**Background**

Rescue teams need to see into the gaps of a collapsed building before anyone crawls in. They want a small tracked robot with a pan-tilt camera, driven over a wireless link by an operator who watches only its picture. A small sheet-metal and machining workshop will build it to order for single teams, about 12 a year.

**Goals**

- Enter an opening 450 mm wide and 400 mm high, and turn round in a passage 650 mm wide.
- Pass over loose rubble 20 mm high.
- Drive at 0.2 m/s or more under load. Climb a 20° concrete slope, and stand on it with the power off.
- Look 120° to each side, 30° down and 70° up, with its own light. The operator must see the floor from 250 mm ahead of the robot.
- Carry 2 kg of added sensors on top.
- Work for 45 minutes on a charge with light and camera on, driving hard for a quarter of that time.
- Stop within 1 s if the link fails. Someone beside the robot must be able to stop the drives while the picture stays on.

**Constraints**

- One person carries it: 15 kg at most, without added sensors.
- 12 V electrics.
- It will run into things: 100 N, pushing rearward, on the camera's face or on the front lights.
- Dry buildings at 0 to 40 °C, with dust and thrown grit. It need not be watertight.
- Track wear is taken up on site with hand tools.
- The workshop has no moulds and will not pay for dies of its own. One fitter assembles each robot at a bench.

## Design

## What the rubble asks of the drives

I plan on 11 kg, or 13 kg with sensors: 128 N.

- **Slope.** 128 × sin 20° = 44 N, plus about 18 N of drag (assumed at 0.15 of the force on the ground), is 31 N a track.
- **Turning on the spot.** With friction of 0.8 and the weight at the ends of a 292 mm wheelbase, 322 mm between tracks: 0.8 × 128 × 146 / 322 = 46 N a track, or 56 N with drag. This is the harder case.

An 18-tooth sprocket on 12.7 mm chain has a pitch radius of 36.6 mm, so turning needs 56 × 0.0366 = 2.0 N m a side. A 12 V worm gear motor gives 2.5 N m at 60 rpm. At 229 mm a turn that is 0.23 m/s.

Its 4.5 N m peak pulls the chain with 4.5 / 0.0366 = 123 N. In reverse, if only the rear contact grips, both runs at the front wheel carry this. With half the robot's weight added, that wheel takes about 260 N.

## Choices that set the layout

| Question | Chosen | Rejected, and why |
|---|---|---|
| Track | One attachment chain a side, with metal slats | Moulded rubber needs a mould. Two chains a side double the sprockets from 6 to 12. |
| Motor | Worm gear motor under the belly | In-line planetary motors need a brake to stand on a slope. |
| Upper run | Raised third wheel | A straight 292 mm run with 1 % wear not yet taken up sags √(3 × 292 × 9.9 / 8) = 33 mm, and its slats reach the tensioner's screws. |
| Frame | Two thick side plates on a folded tray | A folded tub has thin walls for threads, and its bends would set the wheels' alignment. |
| Wheels | Overhung from the side plates | Outer plates would trap the track. Overhung, it slides on from the side. |

## One chain, 22 slats

The chain is ISO 606 no. 081 with lugs on every third link. Sixty-six pitches divide by three for the slats and by two, so no cranked link is needed. The slats are 28 mm lengths of a stock window profile, 64 mm wide, so they need no die. Two concealed-head M3 studs hold each to its lugs and leave the tread unmarked.

There are no road wheels. The robot stands on the slats under its end wheels and heaves about 1.4 mm as their corners swing round.

## Wheels that keep chain pull off the gearbox

Each drive shaft and top-wheel shaft runs in two sealed 6001 bearings in an aluminium housing. The motor's 10 mm shaft enters a socket in the drive shaft and drives it through a 3 mm cross pin. At peak each shear plane of the pin takes 4.5 / 0.010 = 450 N. The motor's shaft is drilled through the socket's hole after mounting, so the holes line up without end load.

The front wheels turn on fixed stub axles. Their outer rings turn under the load, so they are pressed in. The chain runs 20 mm outboard of the outer bearing's middle, and the bearings are 12 mm apart: 260 × 32 / 12 = 693 N, against a static rating of about 2.4 kN. The 12 mm stub sees 260 × 38.5 / 168 = 60 MPa at its root.

## Taking up wear

Each stub axle sits in a carrier whose tongue slides in a slot of the side plate. A jack screw pushes it, and two M5 screws clamp it from outside, through the track's loop. Moving 5 mm forward lengthens the path by 9.7 mm; 1 % wear of an 838 mm chain is 8.4 mm. Moving 10 mm back slackens the track for fitting.

## Hull, eye and light

The cover bends only across the hull. Two riveted facets close its sloping sides. The camera is bought whole and stands in the middle of the deck. Tilted 35° down, it sees past the nose to the floor about 190 mm ahead of the slats. Four lamps hang on a plate under the nose.

The rear panel lies 16 mm inside the tail, so a wall meets the hull before the switch or fuse. The stop button on the stern slope also stays inside the tail line.

Held by tracks and sheet edges, 11 kg could slip onto a foot. So a handle of 6 mm plate arches over each track, screwed through the cover's skirt into the side plate. Its edges are rounded, and 39 mm stays free above the slats for a gloved hand. If one handle takes the whole 108 N sideways, each leg sees 108 × 80 / 2 / 50 = 86 MPa at its screw hole.

Four M4 clinch nuts in the deck, 100 × 24 mm apart ahead of the camera, take the sensors. Short screws keep grit out of them until then.

## Power and cables

A sealed 12 V 7 Ah lead battery weighs 2.2 kg, which the mass limit allows. The stop button is in series with the motor relay's coil, so the camera stays live. Firmware drops the same relay after half a second without commands.

Motor and lamp cables leave the tray through three M12 glands. Camera leads pass a grommet in the deck behind a cable grip, with slack for lifting the cover.

## Pieces, for 12 robots a year

| Pieces | Material | Process, and what it asks |
|---|---|---|
| Side plates | 6061-T6, 6 mm | Laser, drill, tap; flat, one shape for both sides |
| Handles | 6061-T6, 6 mm | Laser, round the edges; flat, one shape for both sides |
| Tray | 5052-H32, 3 mm | Laser, bend; reliefs where flanges end |
| Cover, facets | 5052-H32, 1.5 mm | Laser, bend, rivet |
| Rear panel, lamp plate, lamp clamps, strap | 5052-H32, 2 mm | Laser, bend |
| Housings, idler flanges and hubs | 6061-T6 | Turn, drill, tap; round forms |
| Axle carriers | 6061-T6 | Mill |
| Shafts, stub axles, hubs | C45 | Turn; key seats milled or broached |
| Sprockets | C45, 3 mm | Laser; bore and tips machined |
| Slats | 6063-T6 stock profile | Saw, mill a notch and two blind holes |
| Jack blocks | S235 | Saw, drill, tap |
| Spacers | 303 stainless, 6061-T6 | Turn to equal length |
| Battery pad, control board | Foam; FR4 | Cut flat; etch, place, solder |

Chains, bearings, motors, camera, lamps, battery, motor driver, radio and converter are bought.

## Assembly and service

1. Build the wheel units and bolt them to the side plates, then add and pin the motors.
2. Screw both side frames to the tray.
3. Build each track on the bench round its three sprockets, slide it on from outside, screw on the sprockets and set the tension.
4. Fit the lamp plate, boards, rear panel and battery.
5. Plug in the camera, close the cover and screw on the handles.

The cover lifts off after two nose screws and eight side screws, four of which also free the handles. Twelve sprocket screws free a track.

## Check against the brief

| Target | Verdict |
|---|---|
| 450 × 400 mm opening | Met: 386 wide, 331 high with heave |
| Turn in 650 mm | To be tested: sweeps about 560 mm if it pivots about its middle, but a load toward one end shifts the pivot |
| 20 mm rubble | Clearance met: 24 mm, under the wheel housings beside the tracks. Grip for climbing onto it is to be tested |
| 0.2 m/s | Met: 0.23 m/s at rated torque |
| 20° slope, power off | Torque met, and the worm locks. Grip to be tested: it needs a friction of 0.36 |
| Camera angles, own light | Angles met: 150° each way, 35° down, 85° up. An infrared ring on the head lights where it looks; its reach is to be tested |
| Floor seen from 250 mm | Met: about 190 mm; sensors ahead of the camera must stay under about 40 mm tall |
| 2 kg on top | Met: a 60 mm strip of deck alone sees 20 × 174 / 4 / 22.5 = 39 MPa, and four M4 nuts ahead of the camera take the sensors' screws |
| 45 minutes | To be tested: 1.8 A + 8.4 A / 4 = 3.9 A; about 4.2 Ah usable gives 65 minutes |
| Stop on lost link in 1 s | To be tested: set to 0.5 s |
| Stop at the robot, picture on | Met |
| 15 kg, carried by one person | Met on the 11 kg estimate, with a handle on each side |
| 12 V | Met |
| 100 N on the lights | Plate met: 100 × 36 / 41 = 88 MPa if one flange takes it all. The lamps' thin lenses are to be tested, and get a guard bar if they crack |
| 100 N on the camera | Not shown: 100 × 100 / 61.5 / 2 = 81 N on each front screw is harmless, but the thin deck, the plastic neck and the gears are unproven. Only 5 mm off the tilt axis, the push makes 0.5 N m against the tilt drive's 0.034 N m. A hoop must shield the face, or the maker must show that the neck holds and the gears slip unharmed; the deck's bending must be worked out |
| Dust, grit, 0 to 40 °C | To be tested: flanges and skirts shield the bay, without gaskets; the camera has no seals |
| Wear taken up on site | Met: 9.7 mm against 8.4 mm |
| No moulds or own dies | Met |
| One fitter at a bench | To be tested on the first robot: 11 kg at most to handle, but each track must slide onto three hubs at once |

Weak spots still open:

- The slats' ribs run along the direction of travel, so they add little grip on a slope. If the robot slips in the slope test, they need rubber pads.
- An edge under the middle of the open lower run can push it up about 15 mm. It needs a skid above it, unless a rubble test shows that the chain stays on its sprockets.
- One chain under a 64 mm slat lets it rock when only one rib touches. How far this bends the chain's lugs must be worked out.
- The handles can catch on loose wire, and they cross the picture when the camera looks down to a side. The buyer is still to be asked whether handles that come off for the search would do.
- Fingers round a handle are close above the slats, which the operator could still drive. The stop button must be pressed before anyone takes hold. That relies on memory, so each handle must get a grip switch that opens the relay's coil circuit; it isn't in the model yet.

design.py (build123d, millimetres) builds the pieces and their assembly, and ends with product, the parts list, where each made piece names the folder of its shop programs. Its other words: bodies: what moves as one, the first standing still; joins: how the copies of a body hold; joints: a tree, each at 0 in the pose drawn; couples: gears, screws, belts and cables; rolls: how it runs on the floor; cables: drawn only; order: each copy with the way it comes from, and how far; show: about six seconds of the product at work; along: threaded on before the wire is fixed; carries: the load of its use; yearly: how many are made in a year; spec: the ratings, loads, sizes and flows of such a product; drives: what moves each axis; tools: tool points with their payload; tolerances: datums, sizes and fits that matter, by piece. Part 1 of 3:

FILE: design.py
"""Tracked rescue robot with a pan-tilt camera. It faces -y; its left is +x; the origin lies on the floor, under the middle of the tracks."""
import math

from build123d import *


SIDES = {"left": 1, "right": -1}
UP = (Align.CENTER, Align.CENTER, Align.MIN)
DOWN = (Align.CENTER, Align.CENTER, Align.MAX)

# ---- Screw sizes
THREAD_PITCH = {3: 0.5, 4: 0.7, 5: 0.8, 8: 1.25}
CLEARANCE = {3: 3.4, 4: 4.5, 5: 5.5, 8: 8.5}
CLINCH_HOLE = {3: 4.2, 4: 5.4}
PLAY = 0.2  # between cut or bent pieces

# ---- Chain, ISO 606 no. 081 with K1 attachments, and its sprockets
PITCH, ROLLER_D, INNER_WIDTH, LINK_PLATE, LINK_HEIGHT, LINKS = 12.7, 7.75, 3.3, 1, 9.9, 66
CHAIN_PIN_D, CHAIN_WIDTH = 3.66, 10.2
LUG_HEIGHT, LUG_W, LUG_SPAN, LUG_GAUGE, LUG_BEND = 7, 9.5, 31, 22, 0.8  # height: from the pins to the lugs' face; gauge: between their holes
TEETH, SPROCKET_T, SPROCKET_OD = 18, 3, 78
SPROCKET_BORE, SPROCKET_PCD, SPROCKET_SCREWS, TIP_CHAMFER = 20, 30, 4, 0.9
PITCH_R, TOOTH_ANGLE = PITCH / 2 / math.sin(math.pi / TEETH), 360 / TEETH
CHAIN_PHASE = {"left": 1.45, "right": 1.85}  # first pin, in pitches from the bottom of the idler
SLACK_RUN = {"left": 0, "right": 1}

# ---- Slats: offcuts of a stock window profile with a half-round screw port, sold in bars; only a notch and two blind holes fit it to the chain
SLAT_W, SLAT_L, SLAT_WEB, LINKS_PER_SLAT = 64, 28, 2, 3
RIB_GAUGE, RIB_T, RIB_H = 47, 1.8, 4.5
LIP_H, INNER_RIB_GAUGE = 3, 49
PORT_R, PORT_WALL, PORT_WRAP = 7, 1.5, 160  # outside radius; it stands on the tread's plane
LUG_NOTCH = LUG_W + 0.5
SLAT_STUD, SLAT_STUD_HEAD = (3, 8), (4.4, 1.1)  # concealed-head clinch studs, which leave the tread unmarked
SLATS = LINKS // LINKS_PER_SLAT

# ---- Axles, as (y, z)
TRACK_X = 161
AXLE_Z = PITCH_R + LUG_HEIGHT + SLAT_WEB + RIB_H
IDLER_Y, DRIVE_Y, TOP_Y, TOP_Z = -144, 148, 24, 110
AXLES = {"idler": (IDLER_Y, AXLE_Z), "top wheel": (TOP_Y, TOP_Z), "drive": (DRIVE_Y, AXLE_Z)}
RUNS = [(b[0] - a[0], b[1] - a[1]) for a, b in zip(AXLES.values(), [*AXLES.values()][1:] + [AXLES["idler"]])]  # front, rear and ground
SLACK = (LINKS - TEETH) * PITCH - sum(math.hypot(*run) for run in RUNS)
HOUSING_HOLES, HOUSING_CLOCK = 6, 30  # the first hole, upward from the rear
HOUSING_SCREWS = {"top wheel": (30, 150), "drive": (90, 210, 330)}  # the holes that take screws, likewise
FLANGE_SCREWS = (210, 330)  # the top wheel's lower pair goes through the tray too

# ---- Hull
HULL_HALF, DECK_HALF = 125, 87
NOSE_Y, GLACIS_RUN = -174, 145
HULL_L, DECK_L = 400, 192
BELLY_Z, SHOULDER_Z, DECK_Z, NOSE_EDGE_Z = 86, 137, 194, 90.5
TAIL_Y, DECK_FRONT = NOSE_Y + HULL_L, NOSE_Y + GLACIS_RUN
DECK_REAR = DECK_FRONT + DECK_L
SKIN, SKIN_R, SHEET, SHEET_R = 1.5, 1.5, 2, 2  # gauges and inner bend radii
GLACIS_ANGLE = math.degrees(math.atan2(DECK_Z - SHOULDER_Z, GLACIS_RUN))
STERN_ANGLE = math.degrees(math.atan2(DECK_Z - SHOULDER_Z, TAIL_Y - DECK_REAR))
TAIL_LIP = 10
SENSOR_AT, SENSOR_HOLES = (0, DECK_FRONT + 20), (100, 24)  # clinch nuts for added sensors, ahead of the camera
NOSE_SCREW_Z = 108
RIVET_D, RIVET_HOLE, RIVET_INSET = 3.2, 3.3, 8
GLACIS_RIVETS = (17, 21, 7)  # first, step, count along the edge
DECK_RIVETS, STERN_RIVETS = (20, 38, 5), (22, 22, 3)
RIVET_FLANGE, FLANGE_END, FACET_TIP = 15, 10, 8
SKIRT_Z, SKIRT_SCREW_Z, SKIRT_SCREWS_Y = 121, 127, (-135, -95, 125, 185)
SKIRT_SPAN, SKIRT_GAP, SKIRT_RELIEF = (-155, 207), 60, 3  # the gap clears the top housing
HANDLE_T, HANDLE_W, HANDLE_HEEL, HANDLE_CORNER, HANDLE_EDGE = 6, 14, 8, 5, 2  # the first and last skirt screws hold the handles too
HANDLE_GRIP, HANDLE_Z = 130, 207  # length and height of the bar, which leaves room for a gloved hand above the track

# ---- Side plates
PLATE_T = 6
PLATE_TOP, PLATE_WAIST_Z, PLATE_CORNER, PLATE_KEEL_R = 135, 83, 3, 8  # between its two ears the plate ends at the belly, and leaves the ground run open
CREST_Z, CREST_W = 139, SKIRT_GAP - 1  # the crest shuts the skirt's gap
RECESS = 16  # the rear panel lies this far inside the tail, so that a wall meets the hull before switch or fuse
PLATE_X = HULL_HALF - SKIN  # outer face
PLATE_FRONT, PLATE_REAR = NOSE_Y + SKIN, TAIL_Y - RECESS - SHEET
RAIL_EAR, RAIL_EAR_Z = (-106, -22), 54  # the front ear carries the idler's slide, behind the lamp plate
KEEL_W, KEEL_Z, EAR_FLARE = 48, 31, 30  # the rear ear carries the drive
SHAFT_HOLE, EDGE_TAP_DEPTH, EDGE_DRILL_DEPTH = 22, 11, 14

# ---- Tray, rear panel and what stands on them
TRAY_T, TRAY_R, TRAY_WALL, TRAY_SCREW_Z, TRAY_RELIEF = 3, 4, 24, 103, 4
TRAY_HALF, FLOOR_Z = PLATE_X - PLATE_T, BELLY_Z + TRAY_T
TRAY_FLANGE_Y, TRAY_SCREWS_Y = -145, (-125, -35, 75, 185)  # the side flanges begin over the lamp plate, which covers their reliefs
PANEL_Y, PANEL_SCREWS_Z, PANEL_Z = TAIL_Y - RECESS, (98, 120), 109
SWITCH_X, FUSE_X, CHARGE_X = -55, -88, -20
AERIAL_AT, AERIAL_SIZE, AERIAL_STUD = (50, 138), (40, 15), 12  # a low puck on the deck, behind the camera
STOP_DOWN = 35  # down the stern slope, where backing into a wall cannot press it
STOP_HOLE, SWITCH_CUT, FUSE_HOLE, CHARGE_HOLE, AERIAL_HOLE = 22.3, (28.7, 22), 12.2, 12.2, 12.2
FUSE_TAG = (5.3, -33)
BATTERY, BATTERY_Y, PAD_T, PAD_SQUEEZE = (151, 94, 65), -25, 5, 1.5  # 12 V 7 Ah block on its side
BATTERY_Z = FLOOR_Z + PAD_T - PAD_SQUEEZE
BATTERY_TABS = ((-63, 52), (-63, 13))  # plus and minus, as (x, z) on its rear face
STRAP_W, STRAP_FOOT, STRAP_PLAY, STRAP_SCREWS = 70, 22, 2, (50, 14)  # screws: apart, and from the leg
STRAP_TAB, TAB_PLAY = (60, 25), 1  # width and depth of the tabs at the battery's ends
STANDOFF_L, PCB_T = 10, 1.6
BOARD_Z = BELLY_Z + STANDOFF_L
CONTROL_AT, CONTROL_SIZE, CONTROL_HOLES = (-56, 118), (92, 76), (84, 68)
DRIVER_AT, DRIVER_SIZE, DRIVER_HOLES = (56, 118), (85, 62), (78, 55)
RADIO_AT, RADIO_SIZE, RADIO_HOLES = (76, -121), (62, 46), (54, 38)  # its network socket faces the lane beside the battery
CONVERTER_AT, CONVERTER_SIZE, CONVERTER_HOLES = (-52, -115), (46, 27, 14), 55
MOTOR_GLAND, LAMP_GLAND, GLAND_HOLE = (15, 64), (-92, -104), 12.2  # the first is mirrored on the right
GLAND_BORE, MOTOR_LEAD_D = 6.5, 6  # the lead is a sheathed thin-wall cable of 2 x 1.5 mm2
BUSHING_AT, BUSHING_HOLE, BUSHING_BORE, BUSHING_FLANGE, BUSHING_SKIN = (-52, 138), 16, 12, (21, 2), 0.8  # the hole passes the camera's plugs
CAMERA_LEAD_D, CAMERA_LEAD_PITCH = 3, 5
CLIP_X, CLIPS_Y, CLIP_BORE, CLIP_REACH = 88, (-60, 10), 12, 14
CLIP_T, CLIP_W, CLIP_LEGS, CLIP_HOLE = 1.2, 10, 2.6, 4.4
GRIP_AT, GRIP_BORE, GRIP_REACH, STUD_D = (-41, 78), 6, 11, 4  # under the deck, it relieves the camera's plugs

# ---- Lamps
LAMP_PLATE_Y, LAMP_PLATE_W, LAMP_PLATE_Z, LAMP_PLATE_CORNER = -172, 240, 49, 4
NOTCH_MOUTH, NOTCH_TOP, NOTCH_Z = 90, 72, 62
LAMP_FLANGE, LAMP_SCREW_Y, LAMP_SCREWS_X = 28, -153, (56, 104)
LAMP_Z, LAMP_PAIR_X, LAMP_PITCH, LAMP_RIM, LAMP_LENS = 66.5, 75.25, 23.5, 23, 19.5
LAMP_BARREL, LAMP_BORE, LAMP_DEPTH, LAMP_STEM = 21, 20, 14, 10
CLAMP_L, CLAMP_W, CLAMP_DEPTH = 42, 30, 17

# ---- Wheel units of the drives and top wheels; heights run outward from the side plate
HOUSING_D, HOUSING_RIM, HOUSING_NOSE, HOUSING_PCD = 52, 18, 36, 42
BEARING, BEARING_GAP, HOUSING_LIP, LIP_BORE = (12, 28, 8), 4, 1.5, 23  # 6001
SHAFT_D, SEAT_D, BEARING_W = BEARING
BEARING_STACK = 2 * BEARING_W + BEARING_GAP
HOUSING_END_PLAY, SEAT_FACE_BAND = 0.1, 0.025  # the housing seats on the side plate, never on the outer rings
SEAT_DEPTH = BEARING_STACK + HOUSING_END_PLAY
SPACER_OD, SPACER_BORE, OUTER_SPACER = 16, 12.2, (27.8, 24)
SPACER_FACE_BAND = 0.02  # inner and outer spacers are faced alike, so that the end screw does not load the balls
SPROCKET_Z = TRACK_X - PLATE_X - SPROCKET_T / 2
HUB_Z, HUB_D, HUB_FLANGE_D, HUB_FLANGE_T = BEARING_STACK + BEARING_GAP, 24, 40, 5
HUB_END = SPROCKET_Z + SPROCKET_T
FIT = 0.04  # slip fits, taken off the shaft
SHAFT_END, SHAFT_HEAD, END_TAP_DEPTH, END_DRILL_DEPTH = HUB_END - 0.5, 3, 11, 14
KEY, KEY_Z, KEY_SEAT, KEYWAY = (4, 10), 31, 2.5, 1.8  # DIN 6885 A 4 x 4 x 10, in the drive shafts only
SOCKET_D, SOCKET_END, SOCKET_DEPTH, CROSS_PIN_D, CROSS_PIN_Z = 20, -23, 18, 3, -15
LEAD_IN, BEARING_EDGE = 0.5, 0.3
END_WASHER = (15, 5.3, 2)  # DIN 7349 M5, thick enough to bridge a slot

# ---- Front idlers: a bright flange and a black hub, bolted together, turn on a stub axle; heights as above
IDLER_RIM, IDLER_BOLTS, IDLER_FLANGE, IDLER_BARREL = 19, 6, (50, 6), 37
IDLER_SPIGOT, IDLER_BORE, IDLER_RELIEF, IDLER_END_PLAY = 34, 16, 1, 0.2
IDLER_SEAT_D, IDLER_SEAT_BAND = SEAT_D - 0.02, (-0.008, 0.013)  # 28 N7: these outer rings turn under the load, and are pressed in
IDLER_TAP_DEPTH, IDLER_DRILL_DEPTH, IDLER_BOLT_L = 8.5, 11, 25

# ---- Axle carriers, which slide on the side plates to tension the tracks; x runs rearward from the idler, and y up
CARRIER_R, CARRIER_FACE, CARRIER_BACK, CARRIER_TAPER, CARRIER_BELLY = 15, -1, -21, 8, 15  # belly: the slope of its lower edge
CARRIER_BROW, CARRIER_TOP, CARRIER_TAIL, CARRIER_CORNER = 35, 32, 84, 10  # brow: the slope of its upper edge
CARRIER_POCKET = (16, 7)  # for the axle's screw
TAKE_UP, SLACKEN = 5, 10  # travel each way; the take-up covers 1 % of chain wear
RAIL_Y, RAIL_SCREWS, TONGUE_W, TONGUE_H, GUIDE_W = 20, (55, 75), 8, 4, 8.4
TONGUE_X, TONGUE_L = sum(RAIL_SCREWS) / 2, 32
JACK_X, JACK_L, JACK_SCREWS, JACK_SCREW_L, BLOCK_W, BLOCK_T = 109, 12, 16, 45, 25, 18
M4_WASHER = (9, 4.3, 0.8)

# ---- Worm gear motors with a flat gearbox, whose shaft fits from either side; x runs rearward from that shaft, and y up
GEARBOX, GEARBOX_KEEL, GEARBOX_CORNER = (54, 59, 25), 25, 6  # keel: how far it reaches under the shaft
CAN_D, CAN_L, CAN_RISE = 36, 66, 17  # the can lies on the worm's line, close under the belly
MOTOR_HOLES, MOTOR_POST, MOTOR_SCREW_L = (42, 28), (10, 5.3, 20), 50  # the lower holes are level with the shaft
MOTOR_SHAFT_D, MOTOR_SHAFT_L, MOTOR_BOSS, MOTOR_ENTRY = 10, 20, (18, 2), (8, 4)  # the lead's entry is in the can's end
MOTOR_Z = -PLATE_T - MOTOR_POST[2]

# ---- Pan-tilt network camera, bought whole; heights run up from the underside of its base
CAMERA_Y, CAMERA_RISER = (DECK_FRONT + DECK_REAR) / 2, 10  # it stands on spacers
CAMERA_Z = DECK_Z + CAMERA_RISER
BASE_R, BAND_H, BAND_STEP, BASE_H, BASE_TOP_R, BASE_BULGE = 52, 20, 0.6, 48, 36.5, (46, 36)
YOKE_R, YOKE_Z, YOKE_FLOOR, YOKE_GAP, YOKE_FILLET = 35, 48.5, 4, 49, 6
TILT_Z, EAR_D, EAR_X, CAP_H, CAP_RINGS = 90, 42, 40, 4.5, (13, 8)
HEAD_R, HEAD_W, HEAD_SPLIT, FACE_Y = 36, 48, -9, -29.5
RING_D, WINDOW_D, WINDOW_T, FOCUS_D, APERTURE, FOCUS_Y, FOCUS_CHAMFER = 38, 40, 1, 24, 12.5, -32, 1.5
MIC_ANGLE, MIC_HOLE, TILT_POSE = 44, 1.5, 5
IR_LED_PCD, IR_LEDS, IR_LED_D = 31, 10, 5
IR_Y, IR_LED_L, LENS_D, FOCUS_LIP = -20, 6, 14, 1
NECK, JOURNAL, JOURNAL_PLAY = (20, 10), (12, 5), 0.1  # diameter and length
MOUNT_R, MOUNT_CLOCK, MOUNT_DEPTH = 41, 90, 6  # three M4 inserts
PAN_RANGE, TILT_RANGE = (-150, 150), (-35, 85)
SOCKET_Z, SOCKET_FACE, NETWORK_X, SUPPLY_X = 10, 48, -9, 9  # on a flat at the back of the base
NETWORK_PLUG, SUPPLY_PLUG, PLUG_IN, PLUG_OUT, LATCH = (11.7, 8), (5.5, 2.1, 9), 9.5, 22, 0.6  # RJ45 and 5.5 x 2.1 barrel

# ---- Sockets, from the middle of their boards
CONTROL_SOCKETS = {"battery": (-27, 22), "motors": (27, 22), "stop": (22, 6), "driver": (39, 6), "converter": (-40, -20), "lamps": (-31, -32), "charger": (-39.6, 20), "radio": (28, -32)}
POWER_POLES, CHARGER_POLES = 7.2, 3.96  # XT60, JST VH
DRIVER_TERMINAL, DRIVER_POLES, DRIVER_SIGNAL = (-35, 0, 10, 40, 14), 6.5, (0, 25, 20, 6, 8)  # x, y, length, width, height
RADIO_SOCKETS = {"network": (12, 12.5, 16, 21, 13.5), "serial": (-10, 18, 10, 6, 7), "supply": (-26, 0, 6, 8, 7), "aerial": (24, -6, 6, 6, 6)}


# ======== Sheet metal
def setback(angle, t, r):
    """From the sharp outer corner to the start of a bend."""
    return (r + t) * math.tan(math.radians(angle / 2))


def panel(plane, corners, t):
    """Adds a flat of sheet under plane."""
    extrude(Face(Wire.make_polygon([plane.from_local_coords(c) for c in corners])), amount=t, dir=-plane.z_dir)


def fold(plane, a, b, angle, t, r, length, flare=0):
    """Adds a bend and a flange at the edge a-b of the flat under plane, which lies to the left of it. The flange widens by flare at each end.
    Returns the flange's outer plane: its origin is the middle of the far edge, which runs along x."""
    start, end, normal = plane.from_local_coords(a), plane.from_local_coords(b), plane.z_dir
    axis, half = Axis(start - normal * (r + t), end - start), (end - start).length / 2
    revolve(Face(Wire.make_polygon([start, end, end - normal * t, start - normal * t])), axis, angle)
    normal = normal.rotate(Axis((0, 0, 0), axis.direction), angle)
    root = (start + end) / 2 + (normal - plane.z_dir) * (r + t)
    flange = Plane(root + axis.direction.cross(normal) * length, axis.direction, normal)
    panel(flange, [(-half - flare, 0), (half + flare, 0), (half, length), (-half, length)], t)
    return flange


def grid(centre, size):
    """The four corners of a hole pattern."""
    return [(centre[0] + i * size[0] / 2, centre[1] + j * size[1] / 2) for i in (-1, 1) for j in (-1, 1)]


def polar(radius, count, start=0):
    return [(radius * math.cos(math.radians(a)), radius * math.sin(math.radians(a))) for a in (start + 360 * k / count for k in range(count))]


def at_angles(radius, angles):
    return [polar(radius, 1, angle)[0] for angle in angles]


def facing(origin, z_dir, x_dir=None):
    """A place whose z points along z_dir."""
    return Plane(origin=origin, x_dir=x_dir, z_dir=z_dir).location


def turned(outline):
    """Adds a body of revolution about z, from its half section as (radius, z)."""
    revolve(Face(Wire.make_polygon([(r, 0, z) for r, z in outline])), Axis.Z)


def drill_point(d, angle=118):
    return d / 2 / math.tan(math.radians(angle / 2))


def tapped_blind(d, tap_depth, drill_depth):
    """Half section of a blind tapped hole, as (radius, depth)."""
    core = d - THREAD_PITCH[d]
    return [(d / 2, 0), (d / 2, tap_depth), (core / 2, tap_depth), (core / 2, drill_depth), (0, drill_depth + drill_point(core))]


# ======== Hull
HULL_EDGE = [Vector(HULL_HALF, NOSE_Y, SHOULDER_Z), Vector(DECK_HALF, DECK_FRONT, DECK_Z), Vector(DECK_HALF, DECK_REAR, DECK_Z), Vector(HULL_HALF, TAIL_Y, SHOULDER_Z)]
ROOF = [Plane(a, (1, 0, 0), Vector(1, 0, 0).cross(b - a)) for a, b in zip(HULL_EDGE, HULL_EDGE[1:])]  # glacis, deck, stern
FACET = Plane(HULL_EDGE[0], (0, 1, 0), (DECK_Z - SHOULDER_Z, 0, HULL_HALF - DECK_HALF))
MOUNT_POINTS = polar(MOUNT_R, 3, MOUNT_CLOCK)
SENSOR_POINTS = grid(SENSOR_AT, SENSOR_HOLES)
STOP_SEAT = ROOF[2].location * Pos(-DECK_HALF, STOP_DOWN)


def rivet_places(side):
    places = []
    for roof, a, b, (first, step, count) in zip(ROOF, HULL_EDGE, HULL_EDGE[1:], (GLACIS_RIVETS, DECK_RIVETS, STERN_RIVETS)):
        along = (b - a).normalized()
        for k in range(count):
            p = a + along * (first + k * step) + roof.z_dir.cross(along) * RIVET_INSET
            places.append(facing((side * p.X, p.Y, p.Z), roof.z_dir))
    return places


def make_cover():
    rise, flare = DECK_Z - SHOULDER_Z, HULL_HALF - DECK_HALF
    deck = Plane.XY.offset(DECK_Z)
    front, rear = DECK_FRONT + setback(GLACIS_ANGLE, SKIN, SKIN_R), DECK_REAR - setback(STERN_ANGLE, SKIN, SKIN_R)
    corners = [(-DECK_HALF, front), (DECK_HALF, front), (DECK_HALF, rear), (-DECK_HALF, rear)]
    with BuildPart() as cover:
        panel(deck, corners, SKIN)
        for edge, angle, drop in ((corners[:2], GLACIS_ANGLE, SHOULDER_Z - NOSE_EDGE_Z), (corners[2:], STERN_ANGLE, TAIL_LIP)):
            upper, lower = setback(angle, SKIN, SKIN_R), setback(90 - angle, SKIN, SKIN_R)
            slope = fold(deck, *edge, angle, SKIN, SKIN_R, rise / math.sin(math.radians(angle)) - upper - lower, flare)
            fold(slope, (-HULL_HALF, 0), (HULL_HALF, 0), 90 - angle, SKIN, SKIN_R, drop - lower)
        with Locations(*rivet_places(1), *rivet_places(-1)):
            Hole(RIVET_HOLE / 2, 2 * SKIN)
        with Locations(*NOSE_SCREWS):
            Hole(CLEARANCE[4] / 2, 2 * SKIN)
        with Locations(Pos(0, CAMERA_Y, DECK_Z)), Locations(*MOUNT_POINTS):
            Hole(CLEARANCE[4] / 2, 2 * SKIN)
        for at, d in ((BUSHING_AT, BUSHING_HOLE), (GRIP_AT, STUD_D), (AERIAL_AT, AERIAL_HOLE), *[(point, CLINCH_HOLE[4]) for point in SENSOR_POINTS]):
            with Locations((*at, DECK_Z)):
                Hole(d / 2, 2 * SKIN)
        with Locations(STOP_SEAT):
            Hole(STOP_HOLE / 2, 2 * SKIN)
    return cover.part


def make_left_facet():
    outer = SKIN + SKIN_R
    flanges = [Plane.YZ.offset(HULL_HALF)] + [roof.offset(-SKIN) for roof in ROOF[::-1]]  # skirt, stern, deck, glacis
    axes = [FACET.offset(-outer).intersect(flange.offset(-outer)) for flange in flanges]
    nose, tail, crest, brow = [Vector(*tuple(FACET.to_local_coords(axis.intersect(flange.offset(-outer))))[:2]) for axis, flange in zip(axes, flanges[-1:] + flanges)]
    angles = [FACET.z_dir.get_angle(flange.z_dir) for flange in flanges]
    toward = lambda a, b, length: a + (b - a).normalized() * length
    skirt = lambda y, lift=0: Vector(y - NOSE_Y, nose.Y + lift)
    gap = (TOP_Y - SKIRT_GAP / 2, TOP_Y + SKIRT_GAP / 2)
    with BuildPart() as facet:
        panel(FACET, [toward(nose, brow, FACET_TIP / 2), toward(nose, tail, FACET_TIP / 2), skirt(gap[0]), skirt(gap[0], SKIRT_RELIEF), skirt(gap[1], SKIRT_RELIEF), skirt(gap[1]),
                      toward(tail, nose, FACET_TIP / 2), toward(tail, crest, FACET_TIP / 2), crest, brow], SKIN)
        for y0, y1 in ((SKIRT_SPAN[0], gap[0]), (gap[1], SKIRT_SPAN[1])):
            fold(FACET, skirt(y0), skirt(y1), angles[0], SKIN, SKIN_R, SHOULDER_Z - SKIRT_Z - setback(angles[0], SKIN, SKIN_R))
        for a, b, angle, ends in ((tail, crest, angles[1], (FLANGE_END, FLANGE_END)), (crest, brow, angles[2], (FLANGE_END, FLANGE_END)), (brow, nose, angles[3], (FACET_TIP / 2, FACET_TIP / 2))):
            fold(FACET, toward(a, b, ends[0]), toward(b, a, ends[1]), angle, SKIN, SKIN_R, RIVET_FLANGE)
        with Locations(*rivet_places(1)):
            Hole(RIVET_HOLE / 2, 3 * SKIN)
        with Locations(*SKIRT_SCREWS["left"]):
            Hole(CLEARANCE[4] / 2, 2 * SKIN)
    return facet.part


def make_right_facet():
    with BuildPart() as facet:
        add(make_left_facet())
        mirror(about=Plane.YZ, mode=Mode.REPLACE)
    return facet.part


PLATE_TAPS = ([(y, TRAY_SCREW_Z) for y in TRAY_SCREWS_Y] + [(y, SKIRT_SCREW_Z) for y in SKIRT_SCREWS_Y]
              + [(IDLER_Y + JACK_X, AXLE_Z + RAIL_Y + k * JACK_SCREWS / 2) for k in (-1, 1)])  # M4, as (y, z)
MOTOR_POINTS = grid((0, MOTOR_HOLES[1] / 2), MOTOR_HOLES)
MOTOR_TAPS = [(DRIVE_Y + x, AXLE_Z + y) for x, y in MOTOR_POINTS]  # M5, as (y, z)
PLATE_EDGE_TAPS = [((0, PLATE_FRONT, NOSE_SCREW_Z), (0, 1, 0))] + [((0, PLATE_REAR, z), (0, -1, 0)) for z in PANEL_SCREWS_Z]


def bolt_points(wheel, angles):
    """Holes of a wheel's housing, as (y, z)."""
    return [(AXLES[wheel][0] + y, AXLES[wheel][1] + z) for y, z in at_angles(HOUSING_PCD / 2, angles)]


def side_plate_sketch():
    """The plate as cut, in (y, z)."""
    flare, (front, rear), keel = math.tan(math.radians(EAR_FLARE)), RAIL_EAR, DRIVE_Y - KEEL_W / 2
    with BuildSketch() as plate:
        Polygon((PLATE_FRONT, PLATE_TOP), (PLATE_FRONT, BELLY_Z), (front, BELLY_Z), (front, RAIL_EAR_Z), (rear, RAIL_EAR_Z), (rear + (PLATE_WAIST_Z - RAIL_EAR_Z) * flare, PLATE_WAIST_Z),
                (keel - (PLATE_WAIST_Z - KEEL_Z) * flare, PLATE_WAIST_Z), (keel, KEEL_Z), (keel + KEEL_W, KEEL_Z), (PLATE_REAR, BELLY_Z), (PLATE_REAR, PLATE_TOP), align=None)
        fillet(plate.vertices().filter_by(lambda v: PLATE_FRONT + 1 < v.X < PLATE_REAR - 1), PLATE_KEEL_R)
        fillet(plate.vertices().group_by(Axis.Y)[-1].sort_by(Axis.X)[0], PLATE_CORNER)
        with Locations((TOP_Y, PLATE_TOP)):
            Rectangle(CREST_W, CREST_Z - PLATE_TOP, align=(Align.CENTER, Align.MIN))
        for name, angles in HOUSING_SCREWS.items():
            with Locations(AXLES[name]):
                Circle(SHAFT_HOLE / 2, mode=Mode.SUBTRACT)
            with Locations(*bolt_points(name, angles)):
                Circle(CLEARANCE[5] / 2, mode=Mode.SUBTRACT)
        with Locations(*bolt_points("top wheel", FLANGE_SCREWS)):
            Circle(CLEARANCE[5] / 2, mode=Mode.SUBTRACT)
        with Locations((IDLER_Y + TONGUE_X + (SLACKEN - TAKE_UP) / 2, AXLE_Z + RAIL_Y)):  # guides the axle carrier
            SlotOverall(TONGUE_L + TAKE_UP + SLACKEN, GUIDE_W, mode=Mode.SUBTRACT)
    return plate.sketch


def make_side_plate():
    with BuildPart() as edge_hole:
        turned([(0, 0), *tapped_blind(4, EDGE_TAP_DEPTH, EDGE_DRILL_DEPTH)])
    with BuildPart() as plate:
        with BuildSketch(Plane.YZ):
            add(side_plate_sketch())
            for points, d in ((PLATE_TAPS, 4), (MOTOR_TAPS, 5)):
                with Locations(*points):
                    Circle(d / 2, mode=Mode.SUBTRACT)
        extrude(amount=PLATE_T / 2, both=True)
        with Locations(*[facing(at, way) for at, way in PLATE_EDGE_TAPS]):
            add(edge_hole.part, mode=Mode.SUBTRACT)
    return plate.part


STANDOFF_POINTS = grid(CONTROL_AT, CONTROL_HOLES) + grid(DRIVER_AT, DRIVER_HOLES) + grid(RADIO_AT, RADIO_HOLES)
STRAP_SPAN = BATTERY[1] + 2 * (STRAP_PLAY + SHEET)
STRAP_POINTS = grid((0, BATTERY_Y), (STRAP_SCREWS[0], STRAP_SPAN + 2 * STRAP_SCREWS[1]))
CONVERTER_POINTS = [(CONVERTER_AT[0] + k * CONVERTER_HOLES / 2, CONVERTER_AT[1]) for k in (-1, 1)]
CLIP_POINTS = [(s * (CLIP_X + CLIP_REACH), y) for s in SIDES.values() for y in CLIPS_Y]
LAMP_SCREW_POINTS = [(s * x, LAMP_SCREW_Y) for s in SIDES.values() for x in LAMP_SCREWS_X]
MOTOR_GLANDS = [(s * MOTOR_GLAND[0], MOTOR_GLAND[1]) for s in SIDES.values()]
TRAY_NUTS = STRAP_POINTS + CONVERTER_POINTS + CLIP_POINTS  # M4 clinch nuts


def make_tray():
    under = Plane((0, 0, BELLY_Z), (0, 1, 0), (0, 0, -1))  # its x is the robot's y, its y the robot's x
    bend = TRAY_T + TRAY_R
    front, rear, wide, narrow = PLATE_FRONT + bend, PLATE_REAR - PLAY, TRAY_HALF - PLAY, TRAY_HALF - bend
    half = [(front, wide), (TRAY_FLANGE_Y - TRAY_RELIEF, wide), (TRAY_FLANGE_Y - TRAY_RELIEF, narrow), (rear, narrow)]
    with BuildPart() as tray:
        panel(under, [(y, -x) for y, x in half] + half[::-1], TRAY_T)
        fold(under, (front, wide), (front, -wide), 90, TRAY_T, TRAY_R, TRAY_WALL - bend)
        fold(under, (TRAY_FLANGE_Y, -narrow), (rear, -narrow), 90, TRAY_T, TRAY_R, TRAY_WALL - bend)
        fold(under, (rear, narrow), (TRAY_FLANGE_Y, narrow), 90, TRAY_T, TRAY_R, TRAY_WALL - bend)
        for places, d in ((TRAY_SCREWS, 4), (FLANGE_SCREW_PLACES, 5)):
            with Locations(*places["left"], *places["right"]):
                Hole(CLEARANCE[d] / 2, 2 * TRAY_T)
        with BuildSketch(Plane.XY.offset(BELLY_Z)):
            for points, d in ((STANDOFF_POINTS, CLINCH_HOLE[3]), (TRAY_NUTS, CLINCH_HOLE[4]), (LAMP_SCREW_POINTS, CLEARANCE[4]), ([*MOTOR_GLANDS, LAMP_GLAND], GLAND_HOLE)):
                with Locations(*points):
                    Circle(d / 2)
        extrude(amount=TRAY_T, mode=Mode.SUBTRACT)
    return tray.part


def make_rear_panel():
    """A channel whose flanges guard what stands in it; the upper one backs the cover's lip."""
    inside, bend = Plane.XZ.offset(-PLATE_REAR), SHEET + SHEET_R
    half, low, high = HULL_HALF - PLAY, BELLY_Z + bend, PLATE_TOP - bend
    corners = [(-half, low), (half, low), (half, high), (-half, high)]
    with BuildPart() as rear:
        panel(inside, corners, SHEET)
        for edge in (corners[:2], corners[2:]):
            fold(inside, *edge, 90, SHEET, SHEET_R, RECESS - SHEET_R - SKIN - PLAY)
        with BuildSketch(inside):
            with Locations(*[(s * (PLATE_X - PLATE_T / 2), z) for s in SIDES.values() for z in PANEL_SCREWS_Z]):
                Circle(CLEARANCE[4] / 2)
            for x, d in ((FUSE_X, FUSE_HOLE), (CHARGE_X, CHARGE_HOLE)):
                with Locations((x, PANEL_Z)):
                    Circle(d / 2)
            with Locations((SWITCH_X, PANEL_Z)):
                Rectangle(*SWITCH_CUT)
        extrude(amount=-SHEET, mode=Mode.SUBTRACT)
    return rear.part


LAMPS_X = [s * LAMP_PAIR_X + k * LAMP_PITCH / 2 for s in SIDES.values() for k in (s, -s)]


def make_lamp_plate():
    face, bend = Plane.XZ.offset(-LAMP_PLATE_Y), SHEET + SHEET_R
    top, half = BELLY_Z - bend, LAMP_PLATE_W / 2
    with BuildPart() as plate:
        with BuildSketch(face) as front:
            Polygon((-half, top), (-half, LAMP_PLATE_Z), (-NOTCH_MOUTH / 2, LAMP_PLATE_Z), (-NOTCH_TOP / 2, NOTCH_Z), (NOTCH_TOP / 2, NOTCH_Z), (NOTCH_MOUTH / 2, LAMP_PLATE_Z), (half, LAMP_PLATE_Z), (half, top), align=None)
            fillet(front.vertices().filter_by(lambda v: v.Y < top - 1), LAMP_PLATE_CORNER)
            with Locations(*[(x, LAMP_Z) for x in LAMPS_X]):
                Circle(LAMP_BARREL / 2 + PLAY / 2, mode=Mode.SUBTRACT)
        extrude(amount=-SHEET)
        for x0, x1 in ((TRAY_HALF - PLAY, NOTCH_MOUTH / 2), (-NOTCH_MOUTH / 2, PLAY - TRAY_HALF)):
            fold(face, (x0, top), (x1, top), 90, SHEET, SHEET_R, LAMP_FLANGE - bend)
        with Locations(*[(x, y, BELLY_Z) for x, y in LAMP_SCREW_POINTS]):
            Hole(CLINCH_HOLE[4] / 2, 2 * SHEET)
    return plate.part


def make_lamp_clamp():
    """A channel behind each pair of lamps: their nuts draw the rims against the plate. z points to the rear."""
    back, bend = Plane.XY.offset(CLAMP_DEPTH), SHEET + SHEET_R
    x, y = CLAMP_L / 2, CLAMP_W / 2 - bend
    with BuildPart() as clamp:
        panel(back, [(-x, -y), (x, -y), (x, y), (-x, y)], SHEET)
        for s in (-1, 1):
            fold(back, (s * x, s * y), (-s * x, s * y), 90, SHEET, SHEET_R, CLAMP_DEPTH - SHEET - bend)
        with GridLocations(LAMP_PITCH, 0, 2, 1):
            Hole(CLEARANCE[8] / 2)
    return clamp.part


def make_battery_strap():
    """A hat section that presses the battery into its pad, with a tab at each of its ends; z = 0 is the top of the tray."""
    height, bend = BATTERY_Z - FLOOR_Z + BATTERY[2] + SHEET, SHEET + SHEET_R
    top, x, y = Plane.XY.offset(height), STRAP_W / 2, STRAP_SPAN / 2 - bend
    arm_x, arm_y = BATTERY[0] / 2 + TAB_PLAY + SHEET - bend, STRAP_TAB[0] / 2
    half = [(x, -y), (x, -arm_y), (arm_x, -arm_y), (arm_x, arm_y), (x, arm_y), (x, y)]
    with BuildPart() as strap:
        panel(top, half + [(-u, -v) for u, v in half], SHEET)
        for s in (-1, 1):
            fold(top, (s * arm_x, -s * arm_y), (s * arm_x, s * arm_y), 90, SHEET, SHEET_R, STRAP_TAB[1] - bend)
            leg = fold(top, (s * x, s * y), (-s * x, s * y), 90, SHEET, SHEET_R, height - 2 * bend)
            inside = Plane(leg.origin - leg.z_dir * SHEET, -leg.x_dir, -leg.z_dir)
            fold(inside, (-x, 0), (x, 0), 90, SHEET, SHEET_R, STRAP_FOOT - SHEET_R)
        with Locations(*[(x, y - BATTERY_Y) for x, y in STRAP_POINTS]):
            Hole(CLEARANCE[4] / 2, 2 * SHEET)
    return strap.part


def make_battery_pad():
    with BuildPart() as pad:
        with BuildSketch():
            RectangleRounded(BATTERY[0], BATTERY[1], 5)
        extrude(amount=PAD_T)
    return pad.part


def make_handle():
    """A flat arch over the track, with its edges rounded for the hand; one shape for both sides."""
    front, rear = SKIRT_SCREWS_Y[0], SKIRT_SCREWS_Y[-1]
    middle, foot, knee = (front + rear) / 2, Vector((rear - front) / 2, SKIRT_SCREW_Z), Vector(HANDLE_GRIP / 2, HANDLE_Z)
    along = (knee - foot).normalized()
    heel, across = foot - along * HANDLE_HEEL, Vector(along.Y, -along.X) * (HANDLE_W / 2)
    mitre = Vector(along.Y / (1 - along.X), 1) * (HANDLE_W / 2)
    half = [knee - mitre, heel - across, heel + across, knee + mitre]
    with BuildPart() as handle:
        with BuildSketch(Plane.YZ) as arch:
            Polygon(*[(middle + p.X, p.Y) for p in half], *[(middle - p.X, p.Y) for p in half[::-1]], align=None)
            fillet(arch.vertices(), HANDLE_CORNER)
        extrude(amount=HANDLE_T / 2, both=True)
        for face in (0, -1):
            fillet(handle.edges().group_by(Axis.X)[face], HANDLE_EDGE)
        with Locations(*[facing((0, y, SKIRT_SCREW_Z), (1, 0, 0)) for y in (front, rear)]):
            Hole(CLEARANCE[4] / 2)
    return handle.part


# ======== Tracks
def outward(angle):
    """Out of the loop, as (0, y, z), where the chain has turned by angle from the bottom of the idler: up the nose, over the top wheel, round the drive."""
    return Vector(0, -math.sin(math.radians(angle)), -math.cos(math.radians(angle)))


def chain_line(side):
    """The chain's line as wraps and runs, each (centre, radius, first angle, last angle, pitches). The slack run hangs in an arc, of negative radius."""
    stretches, arrives = [], 0
    for k, (axle, (dy, dz)) in enumerate(zip(AXLES.values(), RUNS)):
        centre, span, heading = Vector(0, *axle), math.hypot(dy, dz), 360 - math.degrees(math.atan2(-dz, -dy)) % 360
        bow = math.degrees(math.sqrt(6 * SLACK / span)) * (k == SLACK_RUN[side])
        leaves = heading + bow
        stretches.append((centre, PITCH_R, arrives, leaves, (leaves - arrives) / TOOTH_ANGLE))
        arrives = heading - bow
        if bow:
            hang = span / 2 / math.sin(math.radians(bow)) - PITCH_R
            stretches.append((centre + outward(leaves) * (hang + PITCH_R), -hang, leaves, arrives, math.radians(2 * bow) * hang / PITCH))
        else:
            stretches.append((centre, PITCH_R, heading, heading, span / PITCH))
    return stretches


def chain_point(line, s):
    """The point s pitches along a chain's line."""
    s %= sum(stretch[-1] for stretch in line)
    for centre, radius, first, last, pitches in line:
        if s <= pitches:
            along = outward(first + 90) * s * PITCH * (first == last)
            return centre + outward(first + (last - first) * s / pitches) * radius + along
        s -= pitches


def chain_pins(side):
    line = chain_line(side)
    return [chain_point(line, k + CHAIN_PHASE[side]) for k in range(LINKS)]


def link_places(side):
    """The middle of each link: x across the track, y along the link, z out of the loop."""
    pins = chain_pins(side)
    return [facing((a + b) / 2, Vector(1, 0, 0).cross(b - a), (1, 0, 0)) for a, b in zip(pins, pins[1:] + pins[:1])]


def gap_angle(side, wheel):
    """Where the lowest tooth gap of the wheel's sprocket points, upward from the rear."""
    y, z = AXLES[wheel]
    pin = min(chain_pins(side), key=lambda p: math.hypot(p.Y - y, p.Z - z))
    return math.degrees(math.atan2(pin.Z - z, pin.Y - y)) % TOOTH_ANGLE - 90 - TOOTH_ANGLE / 2


def chain_link(outer, lugs):
    """An inner link with its rollers, or an outer one with its pins; lugs bends a tab out from each plate."""
    inside = INNER_WIDTH / 2 + (LINK_PLATE + 0.1) * outer
    d, width = (CHAIN_PIN_D, CHAIN_WIDTH) if outer else (ROLLER_D, INNER_WIDTH)
    with BuildPart() as link:
        with BuildSketch(Plane.YZ.offset(inside)):
            SlotCenterToCenter(PITCH, LINK_HEIGHT)
        extrude(amount=LINK_PLATE)
        if lugs:
            root = LUG_HEIGHT - LINK_PLATE - LUG_BEND
            upright = Plane((inside, 0, 0), (0, -1, 0), (-1, 0, 0))
            panel(upright, [(-LUG_W / 2, LINK_HEIGHT / 2), (LUG_W / 2, LINK_HEIGHT / 2), (LUG_W / 2, root), (-LUG_W / 2, root)], LINK_PLATE)
            fold(upright, (LUG_W / 2, root), (-LUG_W / 2, root), 90, LINK_PLATE, LUG_BEND, LUG_SPAN / 2 - inside - LINK_PLATE - LUG_BEND)
            with Locations((LUG_GAUGE / 2, 0, LUG_HEIGHT)):
                Hole(CLEARANCE[SLAT_STUD[0]] / 2, LINK_PLATE)
        mirror(about=Plane.YZ)
        with GridLocations(0, PITCH, 1, 2):
            Cylinder(d / 2, width, rotation=(0, 90, 0))
            if not outer:
                Cylinder(CHAIN_PIN_D / 2 + 0.04, CHAIN_WIDTH, rotation=(0, 90, 0), mode=Mode.SUBTRACT)
    return link.part.solid()


def make_chain(side):
    links = {(outer, lugs): chain_link(outer, lugs) for outer in (False, True) for lugs in (False, True)}
    return Part(Compound([links[k % 2 == 1, k % LINKS_PER_SLAT == 0].moved(place) for k, place in enumerate(link_places(side))]).wrapped)


def slat_sketch():
    """The profile as (x, z); z = 0 is the line of the chain pins."""
    web, face, edge = LUG_HEIGHT, LUG_HEIGHT + SLAT_WEB, SLAT_W / 2
    rib, inner, port = RIB_GAUGE / 2, INNER_RIB_GAUGE / 2, Vector(0, face - PORT_R)
    foot = (math.sqrt(PORT_R ** 2 - (PORT_R - SLAT_WEB) ** 2), web)
    mouth = Vector(0, 1).rotate(Axis.Z, -PORT_WRAP / 2)
    with BuildSketch() as section:
        with BuildLine():
            Polyline((0, face), (rib - RIB_T / 2, face), (rib - RIB_T / 2, face + RIB_H), (rib + RIB_T / 2, face + RIB_H), (rib + RIB_T / 2, face), (edge, face),
                     (edge, web - LIP_H), (edge - RIB_T, web - LIP_H), (edge - RIB_T, web),
                     (inner + RIB_T / 2, web), (inner + RIB_T / 2, web - LIP_H), (inner - RIB_T / 2, web - LIP_H), (inner - RIB_T / 2, web), foot)
            back = RadiusArc(foot, port + mouth * PORT_R, PORT_R)
            tip = TangentArc(back @ 1, port + mouth * (PORT_R - PORT_WALL), tangent=mouth.rotate(Axis.Z, -90))
            RadiusArc(tip @ 1, (0, face - PORT_WALL), PORT_WALL - PORT_R)
            mirror(about=Plane.YZ)
        make_face()
    return section.sketch


SLAT_STUD_POINTS = [(k * LUG_GAUGE / 2, 0, LUG_HEIGHT) for k in (-1, 1)]


def make_slat():
    with BuildPart() as slat:
        with BuildSketch(Plane.XZ):
            add(slat_sketch())
        extrude(amount=SLAT_L / 2, both=True)
        with Locations((0, 0, LUG_HEIGHT)):  # the lugs lie in this notch
            Box(LUG_SPAN, LUG_NOTCH, LUG_HEIGHT, align=DOWN, mode=Mode.SUBTRACT)
        with Locations(*SLAT_STUD_POINTS):
            Cylinder(SLAT_STUD_HEAD[0] / 2, SLAT_STUD_HEAD[1], align=UP, mode=Mode.SUBTRACT)
    return slat.part


def sprocket_sketch():
    """ISO 606 tooth form; a gap points along x."""
    seat, flank = 0.505 * ROLLER_D + 0.1, 0.12 * ROLLER_D * (TEETH + 2)
    spread = Vector(-1, 0).rotate(Axis.Z, -(60 - 45 / TEETH))
    root, centre = Vector(PITCH_R, 0) + spread * seat, Vector(PITCH_R, 0) + spread * (seat + flank)
    middle, tip = [centre + (root - centre).rotate(Axis.Z, a) for a in (10, 20)]
    flip = lambda p: (p.X, -p.Y)
    with BuildSketch() as gap:
        with BuildLine():
            ThreePointArc(root, (PITCH_R - seat, 0), flip(root))
            ThreePointArc(root, middle, tip)
            ThreePointArc(flip(root), flip(middle), flip(tip))
            Line(tip, flip(tip))
        make_face()
    with BuildSketch() as outline:
        Circle(SPROCKET_OD / 2)
        with PolarLocations(0, TEETH):
            add(gap.sketch, mode=Mode.SUBTRACT)
        Circle(SPROCKET_BORE / 2, mode=Mode.SUBTRACT)
        with Locations(*SPROCKET_POINTS):
            Circle(CLEARANCE[4] / 2, mode=Mode.SUBTRACT)
    return outline.sketch


def make_sprocket():
    r, c = SPROCKET_OD / 2, TIP_CHAMFER
    with BuildPart() as sprocket:
        extrude(sprocket_sketch(), amount=SPROCKET_T)
        with BuildSketch(Plane.XZ):  # the tips' chamfers lead the chain on
            Polygon((r - c, 0), (r + 0.2, 0), (r + 0.2, c + 0.2), align=None)
            Polygon((r - c, SPROCKET_T), (r + 0.2, SPROCKET_T - c - 0.2), (r + 0.2, SPROCKET_T), align=None)
        revolve(axis=Axis.Z, mode=Mode.SUBTRACT)
        chamfer(sprocket.faces().sort_by(Axis.Z)[0].inner_wires().sort_by(SortBy.LENGTH)[-1].edges(), LEAD_IN)
    return sprocket.part


SPROCKET_POINTS = polar(SPROCKET_PCD / 2, SPROCKET_SCREWS, 45)
HOUSING_POINTS = polar(HOUSING_PCD / 2, HOUSING_HOLES)
HOUSING_L = BEARING_STACK + HOUSING_LIP


def make_bearing_housing():
    r, c = HOUSING_D / 2, LEAD_IN
    with BuildPart() as housing:
        turned([(SEAT_D / 2 + c, 0), (r - c, 0), (r, c), (r, HOUSING_RIM - c), (r - c, HOUSING_RIM), (HOUSING_NOSE / 2, HOUSING_RIM), (HOUSING_NOSE / 2, HOUSING_L - c), (HOUSING_NOSE / 2 - c, HOUSING_L),
                (LIP_BORE / 2, HOUSING_L), (LIP_BORE / 2, SEAT_DEPTH), (SEAT_D / 2, SEAT_DEPTH), (SEAT_D / 2, c)])
        with Locations(*HOUSING_POINTS):
            Cylinder(5 / 2, HOUSING_RIM, align=UP, mode=Mode.SUBTRACT)
    return housing.part


def ring(outside, bore, length):
    with BuildPart() as part:
        Cylinder(outside / 2, length, align=UP)
        Cylinder(bore / 2, length, align=UP, mode=Mode.SUBTRACT)
    return part.part


def make_inner_spacer():
    return ring(SPACER_OD, SPACER_BORE, BEARING_GAP)


def make_outer_spacer():
    return ring(*OUTER_SPACER, BEARING_GAP)


def shaft_outline():
    """From the bearing shoulder to the outer end, as (radius, z)."""
    seat, slip = SHAFT_D / 2, (SHAFT_D - FIT) / 2
    return [(SPACER_OD / 2, 0), (seat, 0), (seat, BEARING_STACK), (slip, BEARING_STACK + 1), (slip, SHAFT_END - LEAD_IN), (slip - LEAD_IN, SHAFT_END)]


def wheel_shaft(head):
    """Adds a shaft with its tapped end; head is the outline of its inner end."""
    turned([*head, *shaft_outline(), *[(r, SHAFT_END - depth) for r, depth in tapped_blind(5, END_TAP_DEPTH, END_DRILL_DEPTH)]])


def make_idler_shaft():
    """It carries no torque, and so no key: the end screw clamps the hub on it."""
    with BuildPart() as shaft:
        wheel_shaft([(0, -SHAFT_HEAD), (SPACER_OD / 2, -SHAFT_HEAD)])
    return shaft.part


def make_drive_shaft():
    """Its socket takes the motor's shaft, and a cross pin the torque. The pin's hole guides the drill through that shaft once the motor is screwed on."""
    floor, bore = SOCKET_END + SOCKET_DEPTH, MOTOR_SHAFT_D / 2
    with BuildPart() as shaft:
        wheel_shaft([(0, floor + drill_point(MOTOR_SHAFT_D)), (bore, floor), (bore, SOCKET_END + LEAD_IN), (bore + LEAD_IN, SOCKET_END), (SOCKET_D / 2, SOCKET_END), (SOCKET_D / 2, -1), (SPACER_OD / 2, -1)])
        with BuildSketch(Plane.YZ.offset(SHAFT_D / 2 - KEY_SEAT)):
            with Locations((0, KEY_Z)):
                SlotOverall(KEY[1], KEY[0], rotation=90)
        extrude(amount=KEY_SEAT, mode=Mode.SUBTRACT)
        with Locations((0, 0, CROSS_PIN_Z)):
            Cylinder(CROSS_PIN_D / 2, 2 * SOCKET_D, rotation=(0, 90, 0), mode=Mode.SUBTRACT)
    return shaft.part


def make_hub():
    flange, pilot, c = SPROCKET_Z - HUB_FLANGE_T, (SPROCKET_BORE - FIT) / 2, LEAD_IN
    with BuildPart() as hub:
        turned([(SHAFT_D / 2 + c, HUB_Z), (HUB_D / 2 - c, HUB_Z), (HUB_D / 2, HUB_Z + c), (HUB_D / 2, flange), (HUB_FLANGE_D / 2, flange), (HUB_FLANGE_D / 2, SPROCKET_Z), (pilot, SPROCKET_Z),
                (pilot, HUB_END - c), (pilot - c, HUB_END), (SHAFT_D / 2, HUB_END), (SHAFT_D / 2, HUB_Z + c)])
        Box(SHAFT_D / 2 + KEYWAY, KEY[0], HUB_END, align=(Align.MIN, Align.CENTER, Align.MIN), mode=Mode.SUBTRACT)
        with Locations(*SPROCKET_POINTS):
            Hole(4 / 2, HUB_END)
    return hub.part


IDLER_BOLT_POINTS = polar(HOUSING_PCD / 2, IDLER_BOLTS)
STUB_ROOT = CARRIER_BACK + CARRIER_POCKET[1]  # where the axle's washer bears


def make_idler_flange():
    """It holds both bearings against its lip; its spigot centres the hub."""
    r, spigot, c = HOUSING_D / 2, (IDLER_SPIGOT - FIT) / 2, LEAD_IN
    with BuildPart() as flange:
        turned([(LIP_BORE / 2, 0), (r - c, 0), (r, c), (r, IDLER_RIM - c), (r - c, IDLER_RIM), (spigot, IDLER_RIM), (spigot, HOUSING_L - c), (spigot - c, HOUSING_L),
                (IDLER_SEAT_D / 2 + c, HOUSING_L), (IDLER_SEAT_D / 2, HOUSING_L - c), (IDLER_SEAT_D / 2, HOUSING_LIP), (LIP_BORE / 2, HOUSING_LIP)])
        with Locations(*IDLER_BOLT_POINTS):
            Cylinder(CLEARANCE[4] / 2, IDLER_RIM, align=UP, mode=Mode.SUBTRACT)
    return flange.part


def idler_hub_outside():
    """From the sprocket's pilot to the flange's rim, as (radius, z)."""
    r, back, pilot, c = IDLER_FLANGE[0] / 2, IDLER_RIM + IDLER_FLANGE[1], (SPROCKET_BORE - FIT) / 2, LEAD_IN
    return [(pilot - c, HUB_END), (pilot, HUB_END - c), (pilot, SPROCKET_Z), (IDLER_BARREL / 2, SPROCKET_Z), (IDLER_BARREL / 2, back), (r - c, back), (r, back - c)]


def idler_hub_recess():
    """From the flange's face to the bore, as (radius, z). Its floor keeps the outer rings in, and stands back from the inner one."""
    r, floor, c = IDLER_SPIGOT / 2, HOUSING_L + IDLER_END_PLAY, LEAD_IN
    return [(r + c, IDLER_RIM), (r, IDLER_RIM + c), (r, floor), (LIP_BORE / 2, floor), (LIP_BORE / 2, floor + IDLER_RELIEF), (IDLER_BORE / 2, floor + IDLER_RELIEF)]


def make_idler_hub():
    with BuildPart() as blind_hole:
        turned([(0, 0), *tapped_blind(4, IDLER_TAP_DEPTH, IDLER_DRILL_DEPTH)])
    with BuildPart() as hub:
        turned([*idler_hub_outside(), (IDLER_FLANGE[0] / 2, IDLER_RIM), *idler_hub_recess(), (IDLER_BORE / 2, HUB_END)])
        with Locations(*[(x, y, IDLER_RIM) for x, y in IDLER_BOLT_POINTS]):
            Cylinder(4 / 2, IDLER_FLANGE[1], align=UP, mode=Mode.SUBTRACT)
        with Locations(*[facing((x, y, SPROCKET_Z), (0, 0, -1)) for x, y in SPROCKET_POINTS]):
            add(blind_hole.part, mode=Mode.SUBTRACT)
    return hub.part

def stub_outlines():
    """The stub axle from each end to its collar, as (radius, z): the bearing seat, and the tail that sits in the carrier."""
    seat, slip, collar, c = SHAFT_D / 2, (SHAFT_D - FIT) / 2, SPACER_OD / 2, LEAD_IN
    tip, tail = HOUSING_L - c, STUB_ROOT + c
    return [(seat - c, tip), (seat, tip - c), (seat, HOUSING_LIP), (collar, HOUSING_LIP)], [(slip - c, tail), (slip, tail + c), (slip, CARRIER_FACE), (collar, CARRIER_FACE)]


def make_stub_axle():
    """A screw at each end draws the bearings and the carrier against its collar."""
    (seat, tail), hole = stub_outlines(), tapped_blind(5, END_TAP_DEPTH, END_DRILL_DEPTH)
    with BuildPart() as axle:
        turned([*[(r, seat[0][1] - depth) for r, depth in hole[::-1]], *seat, *tail[::-1], *[(r, tail[0][1] + depth) for r, depth in hole]])
    return axle.part


def carrier_edge(tail, grow=0):
    """The left carrier's edge on the side plate, moved out by grow, from x = tail along its belly, round its nose and back along its top.
    Gives each point with the centre of the arc that leads to it, or None."""
    nose, under, over = CARRIER_R + grow, Vector(0, -1).rotate(Axis.Z, CARRIER_BELLY), Vector(0, 1).rotate(Axis.Z, CARRIER_BROW)
    top, corner = CARRIER_TOP - CARRIER_CORNER, CARRIER_CORNER + grow
    knee = Vector((CARRIER_R - CARRIER_CORNER - top * over.Y) / over.X, top)
    return [(Vector(tail, (nose - tail * under.X) / under.Y), None), (under * nose, None), (over * nose, Vector(0, 0)),
            (knee + over * corner, None), (knee + Vector(0, corner), knee), (Vector(tail, top + corner), None)]


def make_left_carrier():
    """Its tongue runs in the side plate's slot, and the jack screw pushes on its tail."""
    heel, chin, brow, knee, crown, tail = [point for point, centre in carrier_edge(CARRIER_TAIL + CARRIER_CORNER)]
    with BuildPart() as carrier:
        with BuildSketch(Plane.XY.offset(PLATE_T)):
            with BuildLine():
                Polyline(chin, heel, tail, crown)
                TangentArc(crown, knee, tangent=crown - tail)
                Line(knee, brow)
                TangentArc(brow, chin, tangent=brow - knee)
            make_face()
        extrude(amount=-CARRIER_BACK - PLATE_T, taper=CARRIER_TAPER)
        mirror(about=Plane.XY, mode=Mode.REPLACE)  # the body lies inboard of the side plate
        split(bisect_by=Plane.YZ.offset(CARRIER_TAIL), keep=Keep.BOTTOM)  # the tail is square
        with Locations((0, 0, -PLATE_T)):
            Cylinder(CARRIER_R, CARRIER_FACE + PLATE_T, align=UP)
        with BuildSketch(Plane.XY.offset(-PLATE_T)), Locations((TONGUE_X, RAIL_Y)):
            SlotOverall(TONGUE_L, TONGUE_W)
        extrude(amount=TONGUE_H)
        with Locations((0, 0, CARRIER_FACE)):
            CounterSinkHole(SHAFT_D / 2, SHAFT_D / 2 + LEAD_IN, counter_sink_angle=90)
        with Locations((0, 0, CARRIER_BACK)):
            Cylinder(CARRIER_POCKET[0] / 2, CARRIER_POCKET[1], align=UP, mode=Mode.SUBTRACT)
        with Locations(*[(x, RAIL_Y) for x in RAIL_SCREWS]):
            Hole(5 / 2)
    return carrier.part


def make_right_carrier():
    with BuildPart() as carrier:
        add(make_left_carrier())
        mirror(about=Plane.XZ, mode=Mode.REPLACE)
    return carrier.part


def make_jack_block():
    with BuildPart() as block:
        Box(JACK_L, BLOCK_W, BLOCK_T)
        Cylinder(5 / 2, JACK_L, rotation=(0, 90, 0), mode=Mode.SUBTRACT)
        with GridLocations(0, JACK_SCREWS, 1, 2):
            Hole(CLEARANCE[4] / 2)
    return block.part


# ======== Camera, bought: its outside only
CAMERA_SOCKETS = [facing((x, SOCKET_FACE, SOCKET_Z), (0, 1, 0), (1, 0, 0)) for x in (NETWORK_X, SUPPLY_X)]
IR_POINTS = polar(IR_LED_PCD / 2, IR_LEDS + 1, 270)  # the light sensor at the bottom, then the LEDs


def make_camera_base():
    with BuildPart() as base:
        with BuildSketch(Plane.XZ):
            with BuildLine():
                Polyline((BASE_TOP_R, BASE_H), (0, BASE_H), (0, 0), (BASE_R, 0), (BASE_R, BAND_H), (BASE_R - BAND_STEP, BAND_H + BAND_STEP))
                ThreePointArc((BASE_R - BAND_STEP, BAND_H + BAND_STEP), BASE_BULGE, (BASE_TOP_R, BASE_H))
            make_face()
        revolve(axis=Axis.Z)
        with Locations((0, 0, BASE_H)):
            Hole(NECK[0] / 2 + JOURNAL_PLAY / 2, NECK[1])
        with Locations(*MOUNT_POINTS):
            Cylinder(4 / 2, MOUNT_DEPTH, align=UP, mode=Mode.SUBTRACT)
        with Locations((0, SOCKET_FACE, SOCKET_Z)):  # the sockets' flat
            Box(BASE_R, BASE_R, BAND_H - 4, align=(Align.CENTER, Align.MIN, Align.CENTER), mode=Mode.SUBTRACT)
        with Locations(CAMERA_SOCKETS[0]):
            Box(NETWORK_PLUG[0] + PLAY, NETWORK_PLUG[1] + PLAY, PLUG_IN, align=DOWN, mode=Mode.SUBTRACT)
            with Locations((0, NETWORK_PLUG[1] / 2, -2)):  # the latch's catch
                Box(NETWORK_PLUG[0] / 2 + PLAY, 2 * LATCH + PLAY, PLUG_IN - 2, align=DOWN, mode=Mode.SUBTRACT)
        with Locations(CAMERA_SOCKETS[1]):
            Cylinder(SUPPLY_PLUG[0] / 2, PLUG_IN, align=DOWN, mode=Mode.SUBTRACT)
            with Locations((0, 0, -PLUG_IN)):
                Cylinder(SUPPLY_PLUG[1] / 2, PLUG_IN - 1, align=UP)
    return base.part


def make_yoke():
    floor, neck_end = YOKE_Z + YOKE_FLOOR, BASE_H - NECK[1] + JOURNAL_PLAY
    with BuildPart() as yoke:
        turned([(0, neck_end), (NECK[0] / 2, neck_end), (NECK[0] / 2, YOKE_Z), (YOKE_R, YOKE_Z), (YOKE_R, TILT_Z), (0, TILT_Z)])
        with Locations((0, 0, floor)), GridLocations(0, EAR_D - 1 + YOKE_R, 1, 2):  # the cheeks' edges
            Box(3 * YOKE_R, YOKE_R, TILT_Z, align=UP, mode=Mode.SUBTRACT)
        with Locations((0, 0, TILT_Z)):  # ears
            Cylinder(EAR_D / 2, 2 * EAR_X, rotation=(0, 90, 0))
        with BuildSketch(Plane.XZ), Locations((0, floor)):
            RectangleRounded(YOKE_GAP, TILT_Z, YOKE_FILLET, align=(Align.CENTER, Align.MIN))
        extrude(amount=YOKE_R, both=True, mode=Mode.SUBTRACT)
        with Locations(*[facing((s * YOKE_GAP / 2, 0, TILT_Z), (-s, 0, 0)) for s in SIDES.values()]):
            Cylinder(JOURNAL[0] / 2, (YOKE_GAP - HEAD_W) / 2 + JOURNAL[1] - JOURNAL_PLAY, align=UP)
    return yoke.part


def make_ear_cap():
    r = EAR_D / 2
    with BuildPart() as cap:
        with BuildSketch(Plane.XZ):
            with BuildLine():
                Polyline((r - 5, CAP_H), (0, CAP_H), (0, 0), (r, 0))
                ThreePointArc((r, 0), (r - 1.5, 2.4), (r - 5, CAP_H))
            make_face()
        revolve(axis=Axis.Z)
        with BuildSketch(Plane.XY.offset(CAP_H)):  # shallow rings in its face
            for radius in CAP_RINGS:
                Circle(radius)
                Circle(radius - 1.2, mode=Mode.SUBTRACT)
        extrude(amount=-0.6, mode=Mode.SUBTRACT)
    return cap.part
